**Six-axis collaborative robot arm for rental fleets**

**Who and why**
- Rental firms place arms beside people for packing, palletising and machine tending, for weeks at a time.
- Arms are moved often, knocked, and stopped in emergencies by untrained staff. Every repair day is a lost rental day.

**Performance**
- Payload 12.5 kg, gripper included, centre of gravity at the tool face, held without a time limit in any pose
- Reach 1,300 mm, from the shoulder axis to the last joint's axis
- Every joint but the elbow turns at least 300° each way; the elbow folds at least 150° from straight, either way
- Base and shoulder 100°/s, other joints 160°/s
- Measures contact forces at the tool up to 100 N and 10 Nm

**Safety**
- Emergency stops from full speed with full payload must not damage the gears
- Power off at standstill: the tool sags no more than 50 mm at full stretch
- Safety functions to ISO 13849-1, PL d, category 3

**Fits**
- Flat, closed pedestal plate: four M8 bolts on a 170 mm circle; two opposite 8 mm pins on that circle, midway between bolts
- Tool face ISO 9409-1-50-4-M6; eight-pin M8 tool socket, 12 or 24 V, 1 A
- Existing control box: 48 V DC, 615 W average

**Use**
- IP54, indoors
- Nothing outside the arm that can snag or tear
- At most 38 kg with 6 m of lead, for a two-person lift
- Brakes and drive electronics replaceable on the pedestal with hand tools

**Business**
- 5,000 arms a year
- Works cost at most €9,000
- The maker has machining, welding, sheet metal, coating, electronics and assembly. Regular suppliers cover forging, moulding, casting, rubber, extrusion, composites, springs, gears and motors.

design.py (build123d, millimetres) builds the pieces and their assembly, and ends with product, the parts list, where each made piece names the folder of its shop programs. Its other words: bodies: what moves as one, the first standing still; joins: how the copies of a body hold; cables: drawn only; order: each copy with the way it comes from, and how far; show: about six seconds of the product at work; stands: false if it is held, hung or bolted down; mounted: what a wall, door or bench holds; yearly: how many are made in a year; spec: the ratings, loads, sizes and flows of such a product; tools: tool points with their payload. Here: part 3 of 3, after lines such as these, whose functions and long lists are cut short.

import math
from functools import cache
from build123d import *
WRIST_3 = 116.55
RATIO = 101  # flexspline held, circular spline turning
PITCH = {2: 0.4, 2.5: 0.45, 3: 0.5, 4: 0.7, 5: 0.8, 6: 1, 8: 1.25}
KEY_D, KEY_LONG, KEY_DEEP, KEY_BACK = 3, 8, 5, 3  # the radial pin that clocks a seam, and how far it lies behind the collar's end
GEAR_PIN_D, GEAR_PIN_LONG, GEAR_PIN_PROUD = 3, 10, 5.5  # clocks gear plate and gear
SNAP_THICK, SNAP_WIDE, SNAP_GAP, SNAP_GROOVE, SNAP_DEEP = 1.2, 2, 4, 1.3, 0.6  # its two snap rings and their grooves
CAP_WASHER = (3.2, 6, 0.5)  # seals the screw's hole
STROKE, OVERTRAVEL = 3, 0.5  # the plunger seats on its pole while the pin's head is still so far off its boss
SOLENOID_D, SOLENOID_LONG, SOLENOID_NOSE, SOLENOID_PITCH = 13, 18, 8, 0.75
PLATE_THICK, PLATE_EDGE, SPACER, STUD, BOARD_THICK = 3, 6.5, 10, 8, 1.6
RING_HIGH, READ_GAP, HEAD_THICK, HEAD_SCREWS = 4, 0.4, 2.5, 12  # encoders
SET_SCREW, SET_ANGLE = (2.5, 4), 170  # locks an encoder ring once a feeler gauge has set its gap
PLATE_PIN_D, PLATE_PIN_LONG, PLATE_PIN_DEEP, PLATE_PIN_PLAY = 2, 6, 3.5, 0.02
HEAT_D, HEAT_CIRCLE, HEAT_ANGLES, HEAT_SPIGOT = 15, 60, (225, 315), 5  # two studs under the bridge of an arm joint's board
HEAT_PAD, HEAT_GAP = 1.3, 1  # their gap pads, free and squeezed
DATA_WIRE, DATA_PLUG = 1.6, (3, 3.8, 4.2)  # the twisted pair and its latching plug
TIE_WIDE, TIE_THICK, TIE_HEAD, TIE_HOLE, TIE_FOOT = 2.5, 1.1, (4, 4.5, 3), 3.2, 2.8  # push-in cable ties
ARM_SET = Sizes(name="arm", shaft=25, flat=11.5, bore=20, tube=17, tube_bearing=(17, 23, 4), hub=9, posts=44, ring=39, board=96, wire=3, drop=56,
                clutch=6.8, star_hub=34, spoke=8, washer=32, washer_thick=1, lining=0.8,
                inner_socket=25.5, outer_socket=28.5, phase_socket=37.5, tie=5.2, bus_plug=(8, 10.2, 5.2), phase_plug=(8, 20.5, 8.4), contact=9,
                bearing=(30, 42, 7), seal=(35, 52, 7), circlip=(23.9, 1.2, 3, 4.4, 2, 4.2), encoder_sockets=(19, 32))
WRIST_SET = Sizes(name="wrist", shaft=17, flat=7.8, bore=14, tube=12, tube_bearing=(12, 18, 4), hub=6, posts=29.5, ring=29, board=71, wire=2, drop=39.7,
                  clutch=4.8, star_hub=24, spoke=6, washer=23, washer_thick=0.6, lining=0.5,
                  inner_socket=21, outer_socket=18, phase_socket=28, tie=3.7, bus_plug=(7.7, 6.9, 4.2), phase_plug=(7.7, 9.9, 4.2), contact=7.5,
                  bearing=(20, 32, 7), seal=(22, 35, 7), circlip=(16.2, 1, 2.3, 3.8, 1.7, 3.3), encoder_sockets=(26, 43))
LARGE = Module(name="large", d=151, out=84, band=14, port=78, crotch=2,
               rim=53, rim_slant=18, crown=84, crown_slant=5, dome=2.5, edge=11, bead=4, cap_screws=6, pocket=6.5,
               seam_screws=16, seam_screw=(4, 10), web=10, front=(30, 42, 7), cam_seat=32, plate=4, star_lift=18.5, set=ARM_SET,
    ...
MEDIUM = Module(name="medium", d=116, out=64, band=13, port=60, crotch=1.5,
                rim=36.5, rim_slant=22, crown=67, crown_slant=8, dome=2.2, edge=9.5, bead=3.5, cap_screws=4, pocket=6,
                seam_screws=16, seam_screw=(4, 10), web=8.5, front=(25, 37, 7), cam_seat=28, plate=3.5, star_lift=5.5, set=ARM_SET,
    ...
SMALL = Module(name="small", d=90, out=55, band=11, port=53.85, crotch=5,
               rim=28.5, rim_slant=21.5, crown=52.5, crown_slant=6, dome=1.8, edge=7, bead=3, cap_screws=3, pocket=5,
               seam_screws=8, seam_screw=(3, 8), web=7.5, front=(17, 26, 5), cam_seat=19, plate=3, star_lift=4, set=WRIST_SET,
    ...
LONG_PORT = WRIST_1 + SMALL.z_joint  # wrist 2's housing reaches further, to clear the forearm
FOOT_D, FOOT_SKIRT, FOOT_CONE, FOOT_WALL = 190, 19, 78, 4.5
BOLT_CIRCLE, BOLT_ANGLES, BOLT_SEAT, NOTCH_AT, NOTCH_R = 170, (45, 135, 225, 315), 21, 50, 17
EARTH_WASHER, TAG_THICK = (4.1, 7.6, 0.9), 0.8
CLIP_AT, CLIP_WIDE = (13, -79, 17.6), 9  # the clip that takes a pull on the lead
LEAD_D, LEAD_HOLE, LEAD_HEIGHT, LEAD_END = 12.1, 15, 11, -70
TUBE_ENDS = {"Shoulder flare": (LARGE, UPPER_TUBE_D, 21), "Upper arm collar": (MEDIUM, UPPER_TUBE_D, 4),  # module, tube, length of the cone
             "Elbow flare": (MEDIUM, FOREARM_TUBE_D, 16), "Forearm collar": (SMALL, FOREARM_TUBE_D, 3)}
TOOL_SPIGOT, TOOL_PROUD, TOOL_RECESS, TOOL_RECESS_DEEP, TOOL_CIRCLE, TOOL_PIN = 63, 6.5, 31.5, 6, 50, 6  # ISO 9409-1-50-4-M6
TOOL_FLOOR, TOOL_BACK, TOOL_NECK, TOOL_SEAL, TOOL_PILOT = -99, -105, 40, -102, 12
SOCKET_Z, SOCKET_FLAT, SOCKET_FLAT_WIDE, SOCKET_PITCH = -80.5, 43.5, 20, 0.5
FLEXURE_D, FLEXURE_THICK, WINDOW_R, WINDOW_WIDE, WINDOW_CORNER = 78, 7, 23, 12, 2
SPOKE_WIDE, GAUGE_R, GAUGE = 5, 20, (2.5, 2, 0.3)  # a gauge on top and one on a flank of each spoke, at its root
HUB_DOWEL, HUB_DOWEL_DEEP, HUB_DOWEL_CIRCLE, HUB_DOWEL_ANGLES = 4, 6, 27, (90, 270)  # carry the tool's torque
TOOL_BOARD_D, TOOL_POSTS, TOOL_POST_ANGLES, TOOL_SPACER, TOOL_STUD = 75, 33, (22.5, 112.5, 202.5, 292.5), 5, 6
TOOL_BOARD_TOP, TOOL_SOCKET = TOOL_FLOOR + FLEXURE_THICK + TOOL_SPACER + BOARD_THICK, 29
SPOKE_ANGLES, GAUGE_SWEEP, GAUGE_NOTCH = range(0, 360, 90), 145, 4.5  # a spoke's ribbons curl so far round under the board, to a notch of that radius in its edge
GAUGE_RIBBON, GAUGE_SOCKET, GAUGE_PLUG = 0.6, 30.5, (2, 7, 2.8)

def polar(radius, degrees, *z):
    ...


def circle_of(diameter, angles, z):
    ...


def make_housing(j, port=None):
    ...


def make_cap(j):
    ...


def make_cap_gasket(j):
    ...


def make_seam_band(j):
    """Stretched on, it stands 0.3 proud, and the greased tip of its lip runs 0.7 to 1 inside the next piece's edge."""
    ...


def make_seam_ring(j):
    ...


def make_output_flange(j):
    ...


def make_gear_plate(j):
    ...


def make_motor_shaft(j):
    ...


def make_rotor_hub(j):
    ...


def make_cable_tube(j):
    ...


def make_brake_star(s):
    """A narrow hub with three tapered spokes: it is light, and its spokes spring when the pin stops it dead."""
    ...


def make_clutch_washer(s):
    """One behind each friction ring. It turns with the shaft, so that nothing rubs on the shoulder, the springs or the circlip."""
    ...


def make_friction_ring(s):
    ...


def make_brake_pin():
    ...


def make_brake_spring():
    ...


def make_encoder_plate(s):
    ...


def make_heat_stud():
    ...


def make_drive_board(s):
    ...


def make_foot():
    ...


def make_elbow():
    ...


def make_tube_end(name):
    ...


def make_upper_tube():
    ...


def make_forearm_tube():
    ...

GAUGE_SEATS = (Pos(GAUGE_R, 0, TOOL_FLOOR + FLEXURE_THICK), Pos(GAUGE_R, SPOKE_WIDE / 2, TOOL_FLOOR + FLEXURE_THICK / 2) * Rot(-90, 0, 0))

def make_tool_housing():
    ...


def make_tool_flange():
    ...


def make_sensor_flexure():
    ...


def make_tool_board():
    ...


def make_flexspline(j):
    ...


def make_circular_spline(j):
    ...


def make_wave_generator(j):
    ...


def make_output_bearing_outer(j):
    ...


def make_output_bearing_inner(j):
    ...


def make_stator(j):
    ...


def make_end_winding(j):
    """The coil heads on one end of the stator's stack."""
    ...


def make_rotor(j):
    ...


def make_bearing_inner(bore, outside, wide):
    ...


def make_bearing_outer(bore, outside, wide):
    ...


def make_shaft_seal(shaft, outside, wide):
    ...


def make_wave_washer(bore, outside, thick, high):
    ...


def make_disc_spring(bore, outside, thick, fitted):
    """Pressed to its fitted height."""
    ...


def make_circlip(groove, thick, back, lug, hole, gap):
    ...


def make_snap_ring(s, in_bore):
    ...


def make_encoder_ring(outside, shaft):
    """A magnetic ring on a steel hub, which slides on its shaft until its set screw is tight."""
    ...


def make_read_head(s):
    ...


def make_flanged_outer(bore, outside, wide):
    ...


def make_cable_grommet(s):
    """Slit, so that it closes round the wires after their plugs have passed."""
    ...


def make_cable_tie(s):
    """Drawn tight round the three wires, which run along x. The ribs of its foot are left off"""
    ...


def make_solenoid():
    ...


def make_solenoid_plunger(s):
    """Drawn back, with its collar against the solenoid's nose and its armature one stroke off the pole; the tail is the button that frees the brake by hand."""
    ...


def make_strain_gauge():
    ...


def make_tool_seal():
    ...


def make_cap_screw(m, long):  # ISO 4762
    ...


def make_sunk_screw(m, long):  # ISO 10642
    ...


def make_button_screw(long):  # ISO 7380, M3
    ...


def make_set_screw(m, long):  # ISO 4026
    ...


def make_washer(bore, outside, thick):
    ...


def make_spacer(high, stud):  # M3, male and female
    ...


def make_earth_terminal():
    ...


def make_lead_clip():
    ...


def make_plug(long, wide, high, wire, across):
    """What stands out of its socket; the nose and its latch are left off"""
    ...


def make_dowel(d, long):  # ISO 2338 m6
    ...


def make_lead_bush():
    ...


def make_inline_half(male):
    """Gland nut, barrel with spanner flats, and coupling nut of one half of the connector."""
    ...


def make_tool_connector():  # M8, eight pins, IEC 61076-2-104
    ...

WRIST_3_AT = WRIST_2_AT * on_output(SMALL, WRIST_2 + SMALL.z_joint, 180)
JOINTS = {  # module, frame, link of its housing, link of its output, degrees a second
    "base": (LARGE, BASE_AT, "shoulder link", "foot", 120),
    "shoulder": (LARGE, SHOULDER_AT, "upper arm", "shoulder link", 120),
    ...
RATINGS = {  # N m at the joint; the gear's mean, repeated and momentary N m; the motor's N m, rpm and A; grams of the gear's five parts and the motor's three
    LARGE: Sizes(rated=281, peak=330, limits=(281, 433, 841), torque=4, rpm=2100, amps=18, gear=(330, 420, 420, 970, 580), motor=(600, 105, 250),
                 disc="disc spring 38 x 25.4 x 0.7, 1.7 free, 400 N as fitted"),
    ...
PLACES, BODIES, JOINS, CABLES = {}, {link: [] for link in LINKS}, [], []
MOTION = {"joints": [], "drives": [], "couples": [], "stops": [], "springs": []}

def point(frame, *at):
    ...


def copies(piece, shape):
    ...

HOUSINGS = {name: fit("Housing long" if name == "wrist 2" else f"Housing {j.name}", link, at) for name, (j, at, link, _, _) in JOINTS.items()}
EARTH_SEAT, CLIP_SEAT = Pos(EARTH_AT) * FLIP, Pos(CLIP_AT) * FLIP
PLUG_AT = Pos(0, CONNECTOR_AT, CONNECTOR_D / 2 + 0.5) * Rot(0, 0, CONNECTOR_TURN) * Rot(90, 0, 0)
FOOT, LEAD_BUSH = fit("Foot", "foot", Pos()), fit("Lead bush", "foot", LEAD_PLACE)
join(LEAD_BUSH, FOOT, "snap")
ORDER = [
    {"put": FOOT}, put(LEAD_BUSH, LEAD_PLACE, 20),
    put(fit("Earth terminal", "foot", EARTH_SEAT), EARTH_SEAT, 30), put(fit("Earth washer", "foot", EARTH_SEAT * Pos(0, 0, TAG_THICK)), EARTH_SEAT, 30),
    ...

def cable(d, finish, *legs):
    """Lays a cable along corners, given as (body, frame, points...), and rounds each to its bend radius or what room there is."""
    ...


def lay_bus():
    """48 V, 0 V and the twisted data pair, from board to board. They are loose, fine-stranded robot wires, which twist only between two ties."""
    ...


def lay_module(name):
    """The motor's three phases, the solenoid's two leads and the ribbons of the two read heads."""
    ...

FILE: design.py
def lay_ends():
    """The base lead with its earth core, and the ribbons of the tool connector and the strain gauges."""
    cable(LEAD_D, "black rubber", ("foot", Pos(), (0, LEAD_END, LEAD_HEIGHT), (0, -FOOT_D / 2 - 25, LEAD_HEIGHT)), ("foot", PLUG_AT, (0, 0, -45), (0, 0, 6)))
    cable(2.8, "#9ab52a plastic", ("foot", Pos(), (0, LEAD_END, LEAD_HEIGHT - 3.5), (0, 20, LEAD_HEIGHT - 3.5)), ("foot", EARTH_SEAT, (0, 30, 2), (0, 14.5, 2)))
    cable(1, "blue plastic", ("tool", WRIST_3_AT, (7 - SOCKET_FLAT, 0, SOCKET_Z), (-TOOL_SOCKET, 0, SOCKET_Z), (-TOOL_SOCKET, 0, TOOL_BOARD_TOP)))
    under, over, edge = TOOL_FLOOR + FLEXURE_THICK + TOOL_SPACER / 2, TOOL_BOARD_TOP + GAUGE_PLUG[2] / 2, TOOL_BOARD_D / 2 - 2
    for angle in SPOKE_ANGLES:
        for lane, seat in zip((0.5, -0.5), GAUGE_SEATS):
            x, y, z = point(seat, 2 * lane, 0, GAUGE[2] + GAUGE_RIBBON / 2)
            curl = [polar(GAUGE_R + k + lane, GAUGE_SWEEP * k / 8, under) for k in range(1, 8)]
            notch = [(r, -lane, height) for r, height in ((GAUGE_R + 8 + lane, under), (edge, under), (edge, over), (GAUGE_SOCKET - 2, over))]
            cable(GAUGE_RIBBON, "white plastic", ("tool", WRIST_3_AT * Rot(0, 0, angle), (x, y, z), (x, y, under), *curl),
                  ("tool", WRIST_3_AT * Rot(0, 0, angle + GAUGE_SWEEP), *notch))


lay_bus()
lay_ends()
for name in JOINTS:
    lay_module(name)

# ---------------------------------------------------------------- list of pieces
GREY, BLUE, SATIN = "#77787a paint", "#86aedb plastic", "aluminium"
# Each cap is printed inside with a warning, left undrawn: a second person holds the arm up before its brake is freed by hand
PIECES = {}


def made(piece, material, finish, **more):
    PIECES[piece] = {"folder": piece.lower().replace(" ", "_"), "material": material, "finish": finish, **more}


def bought(piece, name, material, finish, grams, **more):
    PIECES[piece] = {"bought": name, "material": material, "finish": finish, "grams": grams, **more}


def thread(male, d, start, end, pitch=None):
    return {"male": male, "d": d, "pitch": pitch or PITCH[d], "from": list(start), "to": list(end)}


def ball_bearing(piece, kind, sizes, form="sealed"):
    bore, outside, wide = sizes
    for ring, share in (("inner", 1.5), ("outer", 3)):
        bought(f"{piece} {ring} ring {kind}", f"thin section ball bearing {bore} x {outside} x {wide}, radial, {form}", "bearing steel", "bright steel",
               round(share * (outside**2 - bore**2) * wide / 1000))


for j, rating in RATINGS.items():
    for piece, material, finish in (("Housing", "aluminium A380", GREY), ("Cap", "PC-ABS", BLUE), ("Cap gasket", "foam", "black rubber"),
                                    ("Seam band", "rubber EPDM", "black rubber"), ("Seam ring", "acetal (POM)", "white plastic"),
                                    ("Output flange", "steel C45", "blackened steel"), ("Gear plate", "steel C45", "blackened steel"),
                                    ("Motor shaft", "alloy steel 42CrMo4", "bright steel"), ("Rotor hub", "aluminium 7075-T6", "aluminium"),
                                    ("Cable tube", "stainless steel 304", "stainless steel")):
        made(f"{piece} {j.name}", material, finish)
    gear = (f"strain wave reducer, {'standard' if j is SMALL else 'high-torque'} hat type {j.gear} with crossed roller bearing {j.race} x {j.race_bore}, {RATIO} to 1, "
            + "{} N m mean, {} repeated, {} momentary".format(*rating.limits))
    for piece, grams in zip(("Flexspline", "Circular spline", "Wave generator", "Output bearing outer ring", "Output bearing inner ring"), rating.gear):
        bought(f"{piece} {j.name}", gear, "bearing steel" if "bearing" in piece else "alloy steel", "grey steel" if "spline" in piece else "bright steel", grams)
    PIECES[f"Output bearing inner ring {j.name}"]["threads"] = [thread(False, j.screw, (x, y, z), (x, y, z + j.screw + 4))
                                                                for x, y, z in circle_of(j.output_circle, j.output_angles, j.z_race)]
    motor = f"frameless torque motor {j.stator} x {j.stack}, bore {j.rotor_bore}, {rating.torque} N m, {rating.rpm} rpm at 48 V, {rating.amps} A"
    for (piece, material, finish), grams in zip((("Stator", "laminated silicon steel", "steel"), ("End winding", "copper, potted", "copper"),
                                                 ("Rotor", "steel ring with neodymium magnets", "nickel")), rating.motor):
        bought(f"{piece} {j.name}", motor, material, finish, grams)
    ball_bearing("Front bearing", j.name, j.front)
    bought(f"Preload washer {j.name}", "wave spring washer {} x {} x {}".format(*j.preload), "spring steel", "bright steel",
           round((j.preload[1] ** 2 - j.preload[0] ** 2) * j.preload[2] / 162, 1), flexible=True)
    bought(f"Disc spring {j.name}", rating.disc, "spring steel", "blackened steel", round((j.disc[1] ** 2 - j.disc[0] ** 2) * j.disc[2] / 162, 1))
    PIECES[f"Gear screw {j.name}"] = {"bought": f"ISO4762 M{j.screw}x{j.gear_screw}"}
    PIECES[f"Output screw {j.name}"] = {"bought": f"ISO4762 M{j.screw}x{j.output_screw}"}

SOLENOID = f"tubular push solenoid 12 V, 3 W, {SOLENOID_D} x {SOLENOID_LONG}, stroke {STROKE}; starts with 0.2 N, or 3 N on a 48 V pulse; holds 6 N on its flat pole at 0.25 A"
for s in (ARM_SET, WRIST_SET):
    made(f"Brake star {s.name}", "steel C45", "blackened steel")
    made(f"Encoder plate {s.name}", "aluminium 5052-H32", "aluminium")
    made(f"Drive board {s.name}", "FR4", "green")
    made(f"Clutch washer {s.name}", "spring steel", "bright steel")
    ball_bearing("Rear bearing", s.name, s.bearing)
    ball_bearing("Tube bearing", s.name, s.tube_bearing, "flanged, shielded")
    bought(f"Shaft seal {s.name}", "rotary shaft seal {} x {} x {}, type A, nbr".format(*s.seal), "rubber NBR", "black rubber", round(s.seal[0] / 3))
    for piece, kind, d in (("Bore snap ring", "bore", s.bearing[1]), ("Shaft snap ring", "shaft", s.bearing[0])):
        bought(f"{piece} {s.name}", f"{kind} circlip without lugs, flat wire, {d} x {SNAP_THICK}", "spring steel", "blackened steel", round(d / 18, 1), flexible=True)
    bought(f"Circlip {s.name}", f"shaft circlip DIN 471 {s.shaft} x {s.circlip[1]}", "spring steel", "blackened steel", round(s.shaft**2 / 330, 1), flexible=True)
    bought(f"Cable grommet {s.name}", f"slit push-in nylon cable grommet for a {s.tube - 2} mm hole", "PA6", "black plastic", 0.3)
    bought(f"Cable tie {s.name}", f"nylon cable tie {TIE_WIDE} wide, with a ribbed push-in foot for a {TIE_HOLE} mm hole", "PA6", "white plastic", 0.2)
    bought(f"Friction ring {s.name}", f"dry clutch friction facing {s.washer} x {s.shaft} x {s.lining}, friction 0.3 to 0.45 on steel", "resin-bonded aramid", "#5a4632 plastic",
           round((s.washer**2 - s.shaft**2) * s.lining / 900, 2))
    bought(f"Solenoid plunger {s.name}", SOLENOID, "steel", "bright steel", 2)
    for reader, kind, bore in (("Motor", "17 bit", s.shaft), ("Output", "absolute 20 bit", s.tube)):
        encoder = f"magnetic encoder ring and reader {s.ring}, {kind}, 3.3 V"
        bought(f"{reader} encoder ring {s.name}", encoder, "stainless steel 430", "blackened steel", round(s.ring / 2),
               threads=[thread(False, SET_SCREW[0], (s.ring / 2, 0, RING_HIGH / 2), (bore / 2, 0, RING_HIGH / 2))])
        bought(f"{reader} encoder head {s.name}", encoder, "FR4", "#1d3f78 plastic", 2)

made("Housing long", "aluminium A380", GREY)
made("Elbow", "aluminium A356", GREY)
for piece in ("Upper tube", "Forearm tube", *TUBE_ENDS, "Tool housing", "Tool flange"):
    made(piece, "aluminium 6061-T6", SATIN)
made("Foot", "aluminium A380", SATIN)
made("Sensor flexure", "aluminium 7075-T6", "aluminium")
made("Tool board", "FR4", "green")
made("Brake pin", "steel C45", "bright steel")
made("Heat stud", "aluminium 6061-T6", "aluminium")
made("Brake spring", "spring steel", "bright steel")
bought("Brake solenoid", SOLENOID, "steel and copper", "zinc steel", 14, threads=[thread(True, SOLENOID_NOSE, (0, 0, 0), (0, 0, -PLATE_THICK), SOLENOID_PITCH)])
for piece, high, stud in (("Board spacer", SPACER, STUD), ("Tool board spacer", TOOL_SPACER, TOOL_STUD)):
    bought(piece, f"brass board spacer M3 x {high}, hexagonal, with {stud} mm of stud", "brass", "brass", round(high / 5),
           threads=[thread(True, 3, (0, 0, 0), (0, 0, -stud)), thread(False, 3, (0, 0, high), (0, 0, max(high - 6, 0.8)))])
bought("Strain gauge", "silicon strain gauge, full bridge, 1000 ohm, gauge factor 130", "polyimide", "#c8781e plastic", 0.003)
bought("Gap pad", f"self-adhesive thermal gap pad {HEAT_D} x {HEAT_PAD}, 5 W/mK, insulating", "silicone", "grey rubber", 0.4)
bought("Tool connector", "circular connector M8 A, 8 pins, panel, front mount, 30 V, 1.5 A", "brass", "nickel", 5, threads=[thread(True, 8, (0, 0, 0), (0, 0, -7), SOCKET_PITCH)])

for piece in ("Inline plug", "Inline socket"):
    bought(piece, "inline circular connector M23, plug and socket, 48 V, 30 A, with data pair", "brass", "nickel", 95)
bought("Lead bush", f"rubber strain relief grommet for a {LEAD_HOLE} mm hole, {LEAD_D} mm cable", "rubber CR", "black rubber", 2)
bought("Earth terminal", "ring terminal M4, bare, 2.5 mm2", "copper", "tin", 1)
for piece, name in (("Seam screw M4", "ISO10642 M4x10"), ("Seam screw M3", "ISO10642 M3x8"), ("Board screw", "ISO7380 M3x6"), ("Tool board screw", "ISO7380 M3x5"),
                    ("Head screw", "ISO4762 M2x5"), ("Flexure screw", "ISO4762 M3x12"), ("Flange screw", "ISO4762 M4x12"), ("Earth screw", "ISO4762 M4x8"),
                    ("Clip screw", "ISO4762 M4x8"), ("Tool seal", "ORING 38x1.5"),
                    ("Flange dowel", "ISO2338 4x12"), ("Seam pin", f"ISO2338 {KEY_D}x{KEY_LONG}"), ("Gear pin", f"ISO2338 {GEAR_PIN_D}x{GEAR_PIN_LONG}"),
                    ("Plate pin", f"ISO2338 {PLATE_PIN_D}x{PLATE_PIN_LONG}"), ("Ring screw", "ISO4026 M{}x{}".format(*SET_SCREW))):
    PIECES[piece] = {"bought": name}
bought("Cap washer", "nylon washer DIN 433, {} x {} x {}".format(*CAP_WASHER), "PA6", "white plastic", 0.012)
bought("Earth washer", "spring lock washer M4, DIN 127 B, {} x {} x {}".format(*EARTH_WASHER), "spring steel", "zinc steel", 0.2)
bought("Lead clip", f"P-clip 12 mm, band {CLIP_WIDE} wide, rubber-lined steel, M4", "steel", "zinc steel", 4)
for piece, kind, grams in (("Bus plug arm", "XT30, 2 way, 15 A, 30 A for a minute", 1), ("Bus plug wrist", "Micro-Fit, 2 way, 8.5 A", 0.3),
                           ("Phase plug arm", "3 way, 3.5 mm round contacts, 30 A, 60 A for a minute", 3), ("Phase plug wrist", "Micro-Fit, 3 way, 8.5 A", 0.5),
                           ("Data plug", "JST GH, latching, 2 way", 0.05), ("Gauge plug", "JST SH, 6 way", 0.05)):
    bought(piece, f"keyed cable plug, {kind}", "PA6", "black plastic", grams)
PIECES["Cap screw"] = {"bought": "ISO7380 M3x8", "finish": "stainless steel"}

BRAKES_OFF = {f"{name} brake": STROKE for name in JOINTS}
SHOW = [{"move": BRAKES_OFF, "seconds": 0.3},
        {"move": {"shoulder": -10, "elbow": 85, "wrist 1": -15, "wrist 2": 90}, "seconds": 1},
        {"move": {"base": -50, "shoulder": -35, "elbow": 70, "wrist 1": -55, "wrist 3": -180}, "seconds": 1.5},
        {"move": {"base": 40, "shoulder": -45, "elbow": 88, "wrist 1": -47, "wrist 3": 180}, "seconds": 3},
        {"move": {"base": 0, "shoulder": 0, "elbow": 105, "wrist 1": 15}, "seconds": 0.8}]

if __name__ == "__main__":
    assembly = Compound(children=[
        *copies("Foot", make_foot()),  # Foot
        *copies("Elbow", make_elbow()),  # Elbow
        *copies("Upper tube", make_upper_tube()),  # Upper tube
        *copies("Forearm tube", make_forearm_tube()),  # Forearm tube
        *copies("Shoulder flare", make_tube_end("Shoulder flare")),  # Shoulder flare
        *copies("Upper arm collar", make_tube_end("Upper arm collar")),  # Upper arm collar
        *copies("Elbow flare", make_tube_end("Elbow flare")),  # Elbow flare
        *copies("Forearm collar", make_tube_end("Forearm collar")),  # Forearm collar
        *copies("Housing long", make_housing(SMALL, LONG_PORT)),  # Housing long
        *copies("Housing large", make_housing(LARGE)),  # Housing large
        *copies("Cap large", make_cap(LARGE)),  # Cap large
        *copies("Cap gasket large", make_cap_gasket(LARGE)),  # Cap gasket large
        *copies("Seam band large", make_seam_band(LARGE)),  # Seam band large
        *copies("Seam ring large", make_seam_ring(LARGE)),  # Seam ring large
        *copies("Output flange large", make_output_flange(LARGE)),  # Output flange large
        *copies("Gear plate large", make_gear_plate(LARGE)),  # Gear plate large
        *copies("Motor shaft large", make_motor_shaft(LARGE)),  # Motor shaft large
        *copies("Rotor hub large", make_rotor_hub(LARGE)),  # Rotor hub large
        *copies("Cable tube large", make_cable_tube(LARGE)),  # Cable tube large
        *copies("Flexspline large", make_flexspline(LARGE)),  # Flexspline large
        *copies("Circular spline large", make_circular_spline(LARGE)),  # Circular spline large
        *copies("Wave generator large", make_wave_generator(LARGE)),  # Wave generator large
        *copies("Output bearing outer ring large", make_output_bearing_outer(LARGE)),  # Output bearing outer ring large
        *copies("Output bearing inner ring large", make_output_bearing_inner(LARGE)),  # Output bearing inner ring large
        *copies("Stator large", make_stator(LARGE)),  # Stator large
        *copies("End winding large", make_end_winding(LARGE)),  # End winding large
        *copies("Rotor large", make_rotor(LARGE)),  # Rotor large
        *copies("Front bearing inner ring large", make_bearing_inner(*LARGE.front)),  # Front bearing inner ring large
        *copies("Front bearing outer ring large", make_bearing_outer(*LARGE.front)),  # Front bearing outer ring large
        *copies("Gear screw large", make_cap_screw(LARGE.screw, LARGE.gear_screw)),  # Gear screw large
        *copies("Output screw large", make_cap_screw(LARGE.screw, LARGE.output_screw)),  # Output screw large
        *copies("Housing medium", make_housing(MEDIUM)),  # Housing medium
        *copies("Cap medium", make_cap(MEDIUM)),  # Cap medium
        *copies("Cap gasket medium", make_cap_gasket(MEDIUM)),  # Cap gasket medium
        *copies("Seam band medium", make_seam_band(MEDIUM)),  # Seam band medium
        *copies("Seam ring medium", make_seam_ring(MEDIUM)),  # Seam ring medium
        *copies("Output flange medium", make_output_flange(MEDIUM)),  # Output flange medium
        *copies("Gear plate medium", make_gear_plate(MEDIUM)),  # Gear plate medium
        *copies("Motor shaft medium", make_motor_shaft(MEDIUM)),  # Motor shaft medium
        *copies("Rotor hub medium", make_rotor_hub(MEDIUM)),  # Rotor hub medium
        *copies("Cable tube medium", make_cable_tube(MEDIUM)),  # Cable tube medium
        *copies("Flexspline medium", make_flexspline(MEDIUM)),  # Flexspline medium
        *copies("Circular spline medium", make_circular_spline(MEDIUM)),  # Circular spline medium
        *copies("Wave generator medium", make_wave_generator(MEDIUM)),  # Wave generator medium
        *copies("Output bearing outer ring medium", make_output_bearing_outer(MEDIUM)),  # Output bearing outer ring medium
        *copies("Output bearing inner ring medium", make_output_bearing_inner(MEDIUM)),  # Output bearing inner ring medium
        *copies("Stator medium", make_stator(MEDIUM)),  # Stator medium
        *copies("End winding medium", make_end_winding(MEDIUM)),  # End winding medium
        *copies("Rotor medium", make_rotor(MEDIUM)),  # Rotor medium
        *copies("Front bearing inner ring medium", make_bearing_inner(*MEDIUM.front)),  # Front bearing inner ring medium
        *copies("Front bearing outer ring medium", make_bearing_outer(*MEDIUM.front)),  # Front bearing outer ring medium
        *copies("Gear screw medium", make_cap_screw(MEDIUM.screw, MEDIUM.gear_screw)),  # Gear screw medium
        *copies("Output screw medium", make_cap_screw(MEDIUM.screw, MEDIUM.output_screw)),  # Output screw medium
        *copies("Housing small", make_housing(SMALL)),  # Housing small
        *copies("Cap small", make_cap(SMALL)),  # Cap small
        *copies("Cap gasket small", make_cap_gasket(SMALL)),  # Cap gasket small
        *copies("Seam band small", make_seam_band(SMALL)),  # Seam band small
        *copies("Seam ring small", make_seam_ring(SMALL)),  # Seam ring small
        *copies("Output flange small", make_output_flange(SMALL)),  # Output flange small
        *copies("Gear plate small", make_gear_plate(SMALL)),  # Gear plate small
        *copies("Motor shaft small", make_motor_shaft(SMALL)),  # Motor shaft small
        *copies("Rotor hub small", make_rotor_hub(SMALL)),  # Rotor hub small
        *copies("Cable tube small", make_cable_tube(SMALL)),  # Cable tube small
        *copies("Flexspline small", make_flexspline(SMALL)),  # Flexspline small
        *copies("Circular spline small", make_circular_spline(SMALL)),  # Circular spline small
        *copies("Wave generator small", make_wave_generator(SMALL)),  # Wave generator small
        *copies("Output bearing outer ring small", make_output_bearing_outer(SMALL)),  # Output bearing outer ring small
        *copies("Output bearing inner ring small", make_output_bearing_inner(SMALL)),  # Output bearing inner ring small
        *copies("Stator small", make_stator(SMALL)),  # Stator small
        *copies("End winding small", make_end_winding(SMALL)),  # End winding small
        *copies("Rotor small", make_rotor(SMALL)),  # Rotor small
        *copies("Front bearing inner ring small", make_bearing_inner(*SMALL.front)),  # Front bearing inner ring small
        *copies("Front bearing outer ring small", make_bearing_outer(*SMALL.front)),  # Front bearing outer ring small
        *copies("Gear screw small", make_cap_screw(SMALL.screw, SMALL.gear_screw)),  # Gear screw small
        *copies("Output screw small", make_cap_screw(SMALL.screw, SMALL.output_screw)),  # Output screw small
        *copies("Brake star arm", make_brake_star(ARM_SET)),  # Brake star arm
        *copies("Encoder plate arm", make_encoder_plate(ARM_SET)),  # Encoder plate arm
        *copies("Drive board arm", make_drive_board(ARM_SET)),  # Drive board arm
        *copies("Clutch washer arm", make_clutch_washer(ARM_SET)),  # Clutch washer arm
        *copies("Friction ring arm", make_friction_ring(ARM_SET)),  # Friction ring arm
        *copies("Cable tie arm", make_cable_tie(ARM_SET)),  # Cable tie arm
        *copies("Tube bearing inner ring arm", make_bearing_inner(*ARM_SET.tube_bearing)),  # Tube bearing inner ring arm
        *copies("Tube bearing outer ring arm", make_flanged_outer(*ARM_SET.tube_bearing)),  # Tube bearing outer ring arm
        *copies("Cable grommet arm", make_cable_grommet(ARM_SET)),  # Cable grommet arm
        *copies("Solenoid plunger arm", make_solenoid_plunger(ARM_SET)),  # Solenoid plunger arm
        *copies("Rear bearing inner ring arm", make_bearing_inner(*ARM_SET.bearing)),  # Rear bearing inner ring arm
        *copies("Rear bearing outer ring arm", make_bearing_outer(*ARM_SET.bearing)),  # Rear bearing outer ring arm
        *copies("Shaft seal arm", make_shaft_seal(*ARM_SET.seal)),  # Shaft seal arm
        *copies("Bore snap ring arm", make_snap_ring(ARM_SET, True)),  # Bore snap ring arm
        *copies("Shaft snap ring arm", make_snap_ring(ARM_SET, False)),  # Shaft snap ring arm
        *copies("Preload washer large", make_wave_washer(*LARGE.preload)),  # Preload washer large
        *copies("Preload washer medium", make_wave_washer(*MEDIUM.preload)),  # Preload washer medium
        *copies("Disc spring large", make_disc_spring(*LARGE.disc)),  # Disc spring large
        *copies("Disc spring medium", make_disc_spring(*MEDIUM.disc)),  # Disc spring medium
        *copies("Bus plug arm", make_plug(*ARM_SET.bus_plug, ARM_SET.wire, 2 * ARM_SET.wire)),  # Bus plug arm
        *copies("Phase plug arm", make_plug(*ARM_SET.phase_plug, LARGE.lead, 3 * LARGE.lead)),  # Phase plug arm
        *copies("Circlip arm", make_circlip(*ARM_SET.circlip)),  # Circlip arm
        *copies("Motor encoder ring arm", make_encoder_ring(ARM_SET.ring, ARM_SET.shaft)),  # Motor encoder ring arm
        *copies("Motor encoder head arm", make_read_head(ARM_SET)),  # Motor encoder head arm
        *copies("Output encoder ring arm", make_encoder_ring(ARM_SET.ring, ARM_SET.tube)),  # Output encoder ring arm
        *copies("Output encoder head arm", make_read_head(ARM_SET)),  # Output encoder head arm
        *copies("Brake star wrist", make_brake_star(WRIST_SET)),  # Brake star wrist
        *copies("Encoder plate wrist", make_encoder_plate(WRIST_SET)),  # Encoder plate wrist
        *copies("Drive board wrist", make_drive_board(WRIST_SET)),  # Drive board wrist
        *copies("Clutch washer wrist", make_clutch_washer(WRIST_SET)),  # Clutch washer wrist
        *copies("Friction ring wrist", make_friction_ring(WRIST_SET)),  # Friction ring wrist
        *copies("Cable tie wrist", make_cable_tie(WRIST_SET)),  # Cable tie wrist
        *copies("Tube bearing inner ring wrist", make_bearing_inner(*WRIST_SET.tube_bearing)),  # Tube bearing inner ring wrist
        *copies("Tube bearing outer ring wrist", make_flanged_outer(*WRIST_SET.tube_bearing)),  # Tube bearing outer ring wrist
        *copies("Cable grommet wrist", make_cable_grommet(WRIST_SET)),  # Cable grommet wrist
        *copies("Solenoid plunger wrist", make_solenoid_plunger(WRIST_SET)),  # Solenoid plunger wrist
        *copies("Rear bearing inner ring wrist", make_bearing_inner(*WRIST_SET.bearing)),  # Rear bearing inner ring wrist
        *copies("Rear bearing outer ring wrist", make_bearing_outer(*WRIST_SET.bearing)),  # Rear bearing outer ring wrist
        *copies("Shaft seal wrist", make_shaft_seal(*WRIST_SET.seal)),  # Shaft seal wrist
        *copies("Bore snap ring wrist", make_snap_ring(WRIST_SET, True)),  # Bore snap ring wrist
        *copies("Shaft snap ring wrist", make_snap_ring(WRIST_SET, False)),  # Shaft snap ring wrist
        *copies("Preload washer small", make_wave_washer(*SMALL.preload)),  # Preload washer small
        *copies("Disc spring small", make_disc_spring(*SMALL.disc)),  # Disc spring small
        *copies("Bus plug wrist", make_plug(*WRIST_SET.bus_plug, WRIST_SET.wire, 2 * WRIST_SET.wire)),  # Bus plug wrist
        *copies("Phase plug wrist", make_plug(*WRIST_SET.phase_plug, SMALL.lead, 3 * SMALL.lead)),  # Phase plug wrist
        *copies("Circlip wrist", make_circlip(*WRIST_SET.circlip)),  # Circlip wrist
        *copies("Motor encoder ring wrist", make_encoder_ring(WRIST_SET.ring, WRIST_SET.shaft)),  # Motor encoder ring wrist
        *copies("Motor encoder head wrist", make_read_head(WRIST_SET)),  # Motor encoder head wrist
        *copies("Output encoder ring wrist", make_encoder_ring(WRIST_SET.ring, WRIST_SET.tube)),  # Output encoder ring wrist
        *copies("Output encoder head wrist", make_read_head(WRIST_SET)),  # Output encoder head wrist
        *copies("Brake pin", make_brake_pin()),  # Brake pin
        *copies("Brake spring", make_brake_spring()),  # Brake spring
        *copies("Tool housing", make_tool_housing()),  # Tool housing
        *copies("Tool flange", make_tool_flange()),  # Tool flange
        *copies("Sensor flexure", make_sensor_flexure()),  # Sensor flexure
        *copies("Tool board", make_tool_board()),  # Tool board
        *copies("Strain gauge", make_strain_gauge()),  # Strain gauge
        *copies("Tool seal", make_tool_seal()),  # Tool seal
        *copies("Tool connector", make_tool_connector()),  # Tool connector
        *copies("Lead bush", make_lead_bush()),  # Lead bush
        *copies("Earth terminal", make_earth_terminal()),  # Earth terminal
        *copies("Brake solenoid", make_solenoid()),  # Brake solenoid
        *copies("Inline plug", make_inline_half(True)),  # Inline plug
        *copies("Inline socket", make_inline_half(False)),  # Inline socket
        *copies("Board spacer", make_spacer(SPACER, STUD)),  # Board spacer
        *copies("Tool board spacer", make_spacer(TOOL_SPACER, TOOL_STUD)),  # Tool board spacer
        *copies("Seam screw M4", make_sunk_screw(*LARGE.seam_screw)),  # Seam screw M4
        *copies("Seam screw M3", make_sunk_screw(*SMALL.seam_screw)),  # Seam screw M3
        *copies("Cap screw", make_button_screw(8)),  # Cap screw
        *copies("Board screw", make_button_screw(6)),  # Board screw
        *copies("Tool board screw", make_button_screw(5)),  # Tool board screw
        *copies("Head screw", make_cap_screw(2, 5)),  # Head screw
        *copies("Flexure screw", make_cap_screw(3, 12)),  # Flexure screw
        *copies("Flange screw", make_cap_screw(4, 12)),  # Flange screw
        *copies("Earth screw", make_cap_screw(4, 8)),  # Earth screw
        *copies("Earth washer", make_washer(*EARTH_WASHER)),  # Earth washer
        *copies("Cap washer", make_washer(*CAP_WASHER)),  # Cap washer
        *copies("Lead clip", make_lead_clip()),  # Lead clip
        *copies("Clip screw", make_cap_screw(4, 8)),  # Clip screw
        *copies("Flange dowel", make_dowel(HUB_DOWEL, 2 * HUB_DOWEL_DEEP)),  # Flange dowel
        *copies("Seam pin", make_dowel(KEY_D, KEY_LONG)),  # Seam pin
        *copies("Gear pin", make_dowel(GEAR_PIN_D, GEAR_PIN_LONG)),  # Gear pin
        *copies("Plate pin", make_dowel(PLATE_PIN_D, PLATE_PIN_LONG)),  # Plate pin
        *copies("Ring screw", make_set_screw(*SET_SCREW)),  # Ring screw
        *copies("Heat stud", make_heat_stud()),  # Heat stud
        *copies("Gap pad", make_washer(0, HEAT_D, HEAT_PAD)),  # Gap pad
        *copies("Data plug", make_plug(*DATA_PLUG, DATA_WIRE, DATA_WIRE)),  # Data plug
        *copies("Gauge plug", make_plug(*GAUGE_PLUG, GAUGE_RIBBON, 2 * GAUGE_RIBBON)),  # Gauge plug
    ])

product = {
    "name": "Six-axis collaborative robot arm, 1300 mm reach, 12.5 kg payload",
    "yearly": 5000,
    "pieces": PIECES,
    "bodies": BODIES,
    "joins": JOINS,  # the plugs sit in sockets that come with the boards' parts, and have no join here
    **MOTION,
    "tools": [{"on": "Tool flange-1", "at": point(WRIST_3_AT, 0, 0, -WRIST_3), "payload_kg": 12.5}],
    # 48 V, 13 A on average and 25 A at the peak: from the control box, which fuses it and takes the braking energy, by the base lead and from board to board (J1, J2).
    # The wires are 2.5 mm2 as far as the elbow, and 0.75 mm2 behind it, where the controller allows 8 A.
    # 12 V, 0.6 A: from each board's step-down converter, for the gate drivers of its bridge and its two brake switches, and the 3.3 V rail.
    # 12 or 24 V, 1 A: from the tool board's second converter to the M8 connector
    # The tool board's controller reads that current on a shunt, and switches the converter off at an overload or a short.
    # 3.3 V, 0.15 A: from a second converter (on the tool board a regulator), for controllers, bus transceivers, read heads and strain gauges.
    # Each motor: three phase leads to the bridge on its own joint's board (J3); 18, 12.7 and 3.2 A without a pause, 21, 14.2 and 5.8 A at peak torque.
    # The bridges' ripple, 11 and 2 A at most, goes through five hybrid capacitors of 3 A (arm) or three of 1.5 A (wrist), and ceramic ones.
    # Each brake: two leads to that board (J4); 48 V and 1 A for 50 ms pull it in against the spring's 1.25 N. Then a shunt lets the controller keep 0.2 A, hot or cold (2.6 W at most):
    # the seated plunger holds 3.8 N against the spring's 1.65 N.
    # Each read head: a ribbon to that board (J5, J6). The strain gauges: a ribbon each, two to a plug on the tool board (J3 to J6). Data: one RS-485 pair beside the 48 V pair (J7, J8).
    # A TVS array stands at every data socket. Each phase's shunt is read by two tracks of its own, which carry no load current.
    # Each lead is tied to the board behind its plugs, and in both ends of an arm tube. Micro-Fit and data plugs latch; an XT30 is kept in by its tie.
    # Each joint has two controllers that compare encoders and currents; either stops the bridge and drops the brake. Both store the count of turns, which the brake keeps true.
    # Each has a bus transceiver of its own that always listens, so it checks what the other reports, and reports to the control box in its own time slot.
    # The stop button is on the pendant: the control box slows the arm and cuts the 48 V, and the springs set all six brakes. Earth: to the screw in the foot.
    # A twisted pair or a ribbon is drawn as one round cable, and the small plugs of brakes, read heads and tool connector are left off
    "cables": CABLES,
    "order": ORDER,
    "show": SHOW,
    "stands": False,
    # Four M8 bolts and two pins hold the foot on a flat plate, which also shuts its underside; they go with the bench and are left off
    "mounted": FOOT,
    "spec": {"grams": 33500, "volts": 48, "watts": 615, "ip": 54, "mates": [["Foot-1", f"PCD {BOLT_CIRCLE}"], ["Tool flange-1", f"PCD {TOOL_CIRCLE}"]]},
}
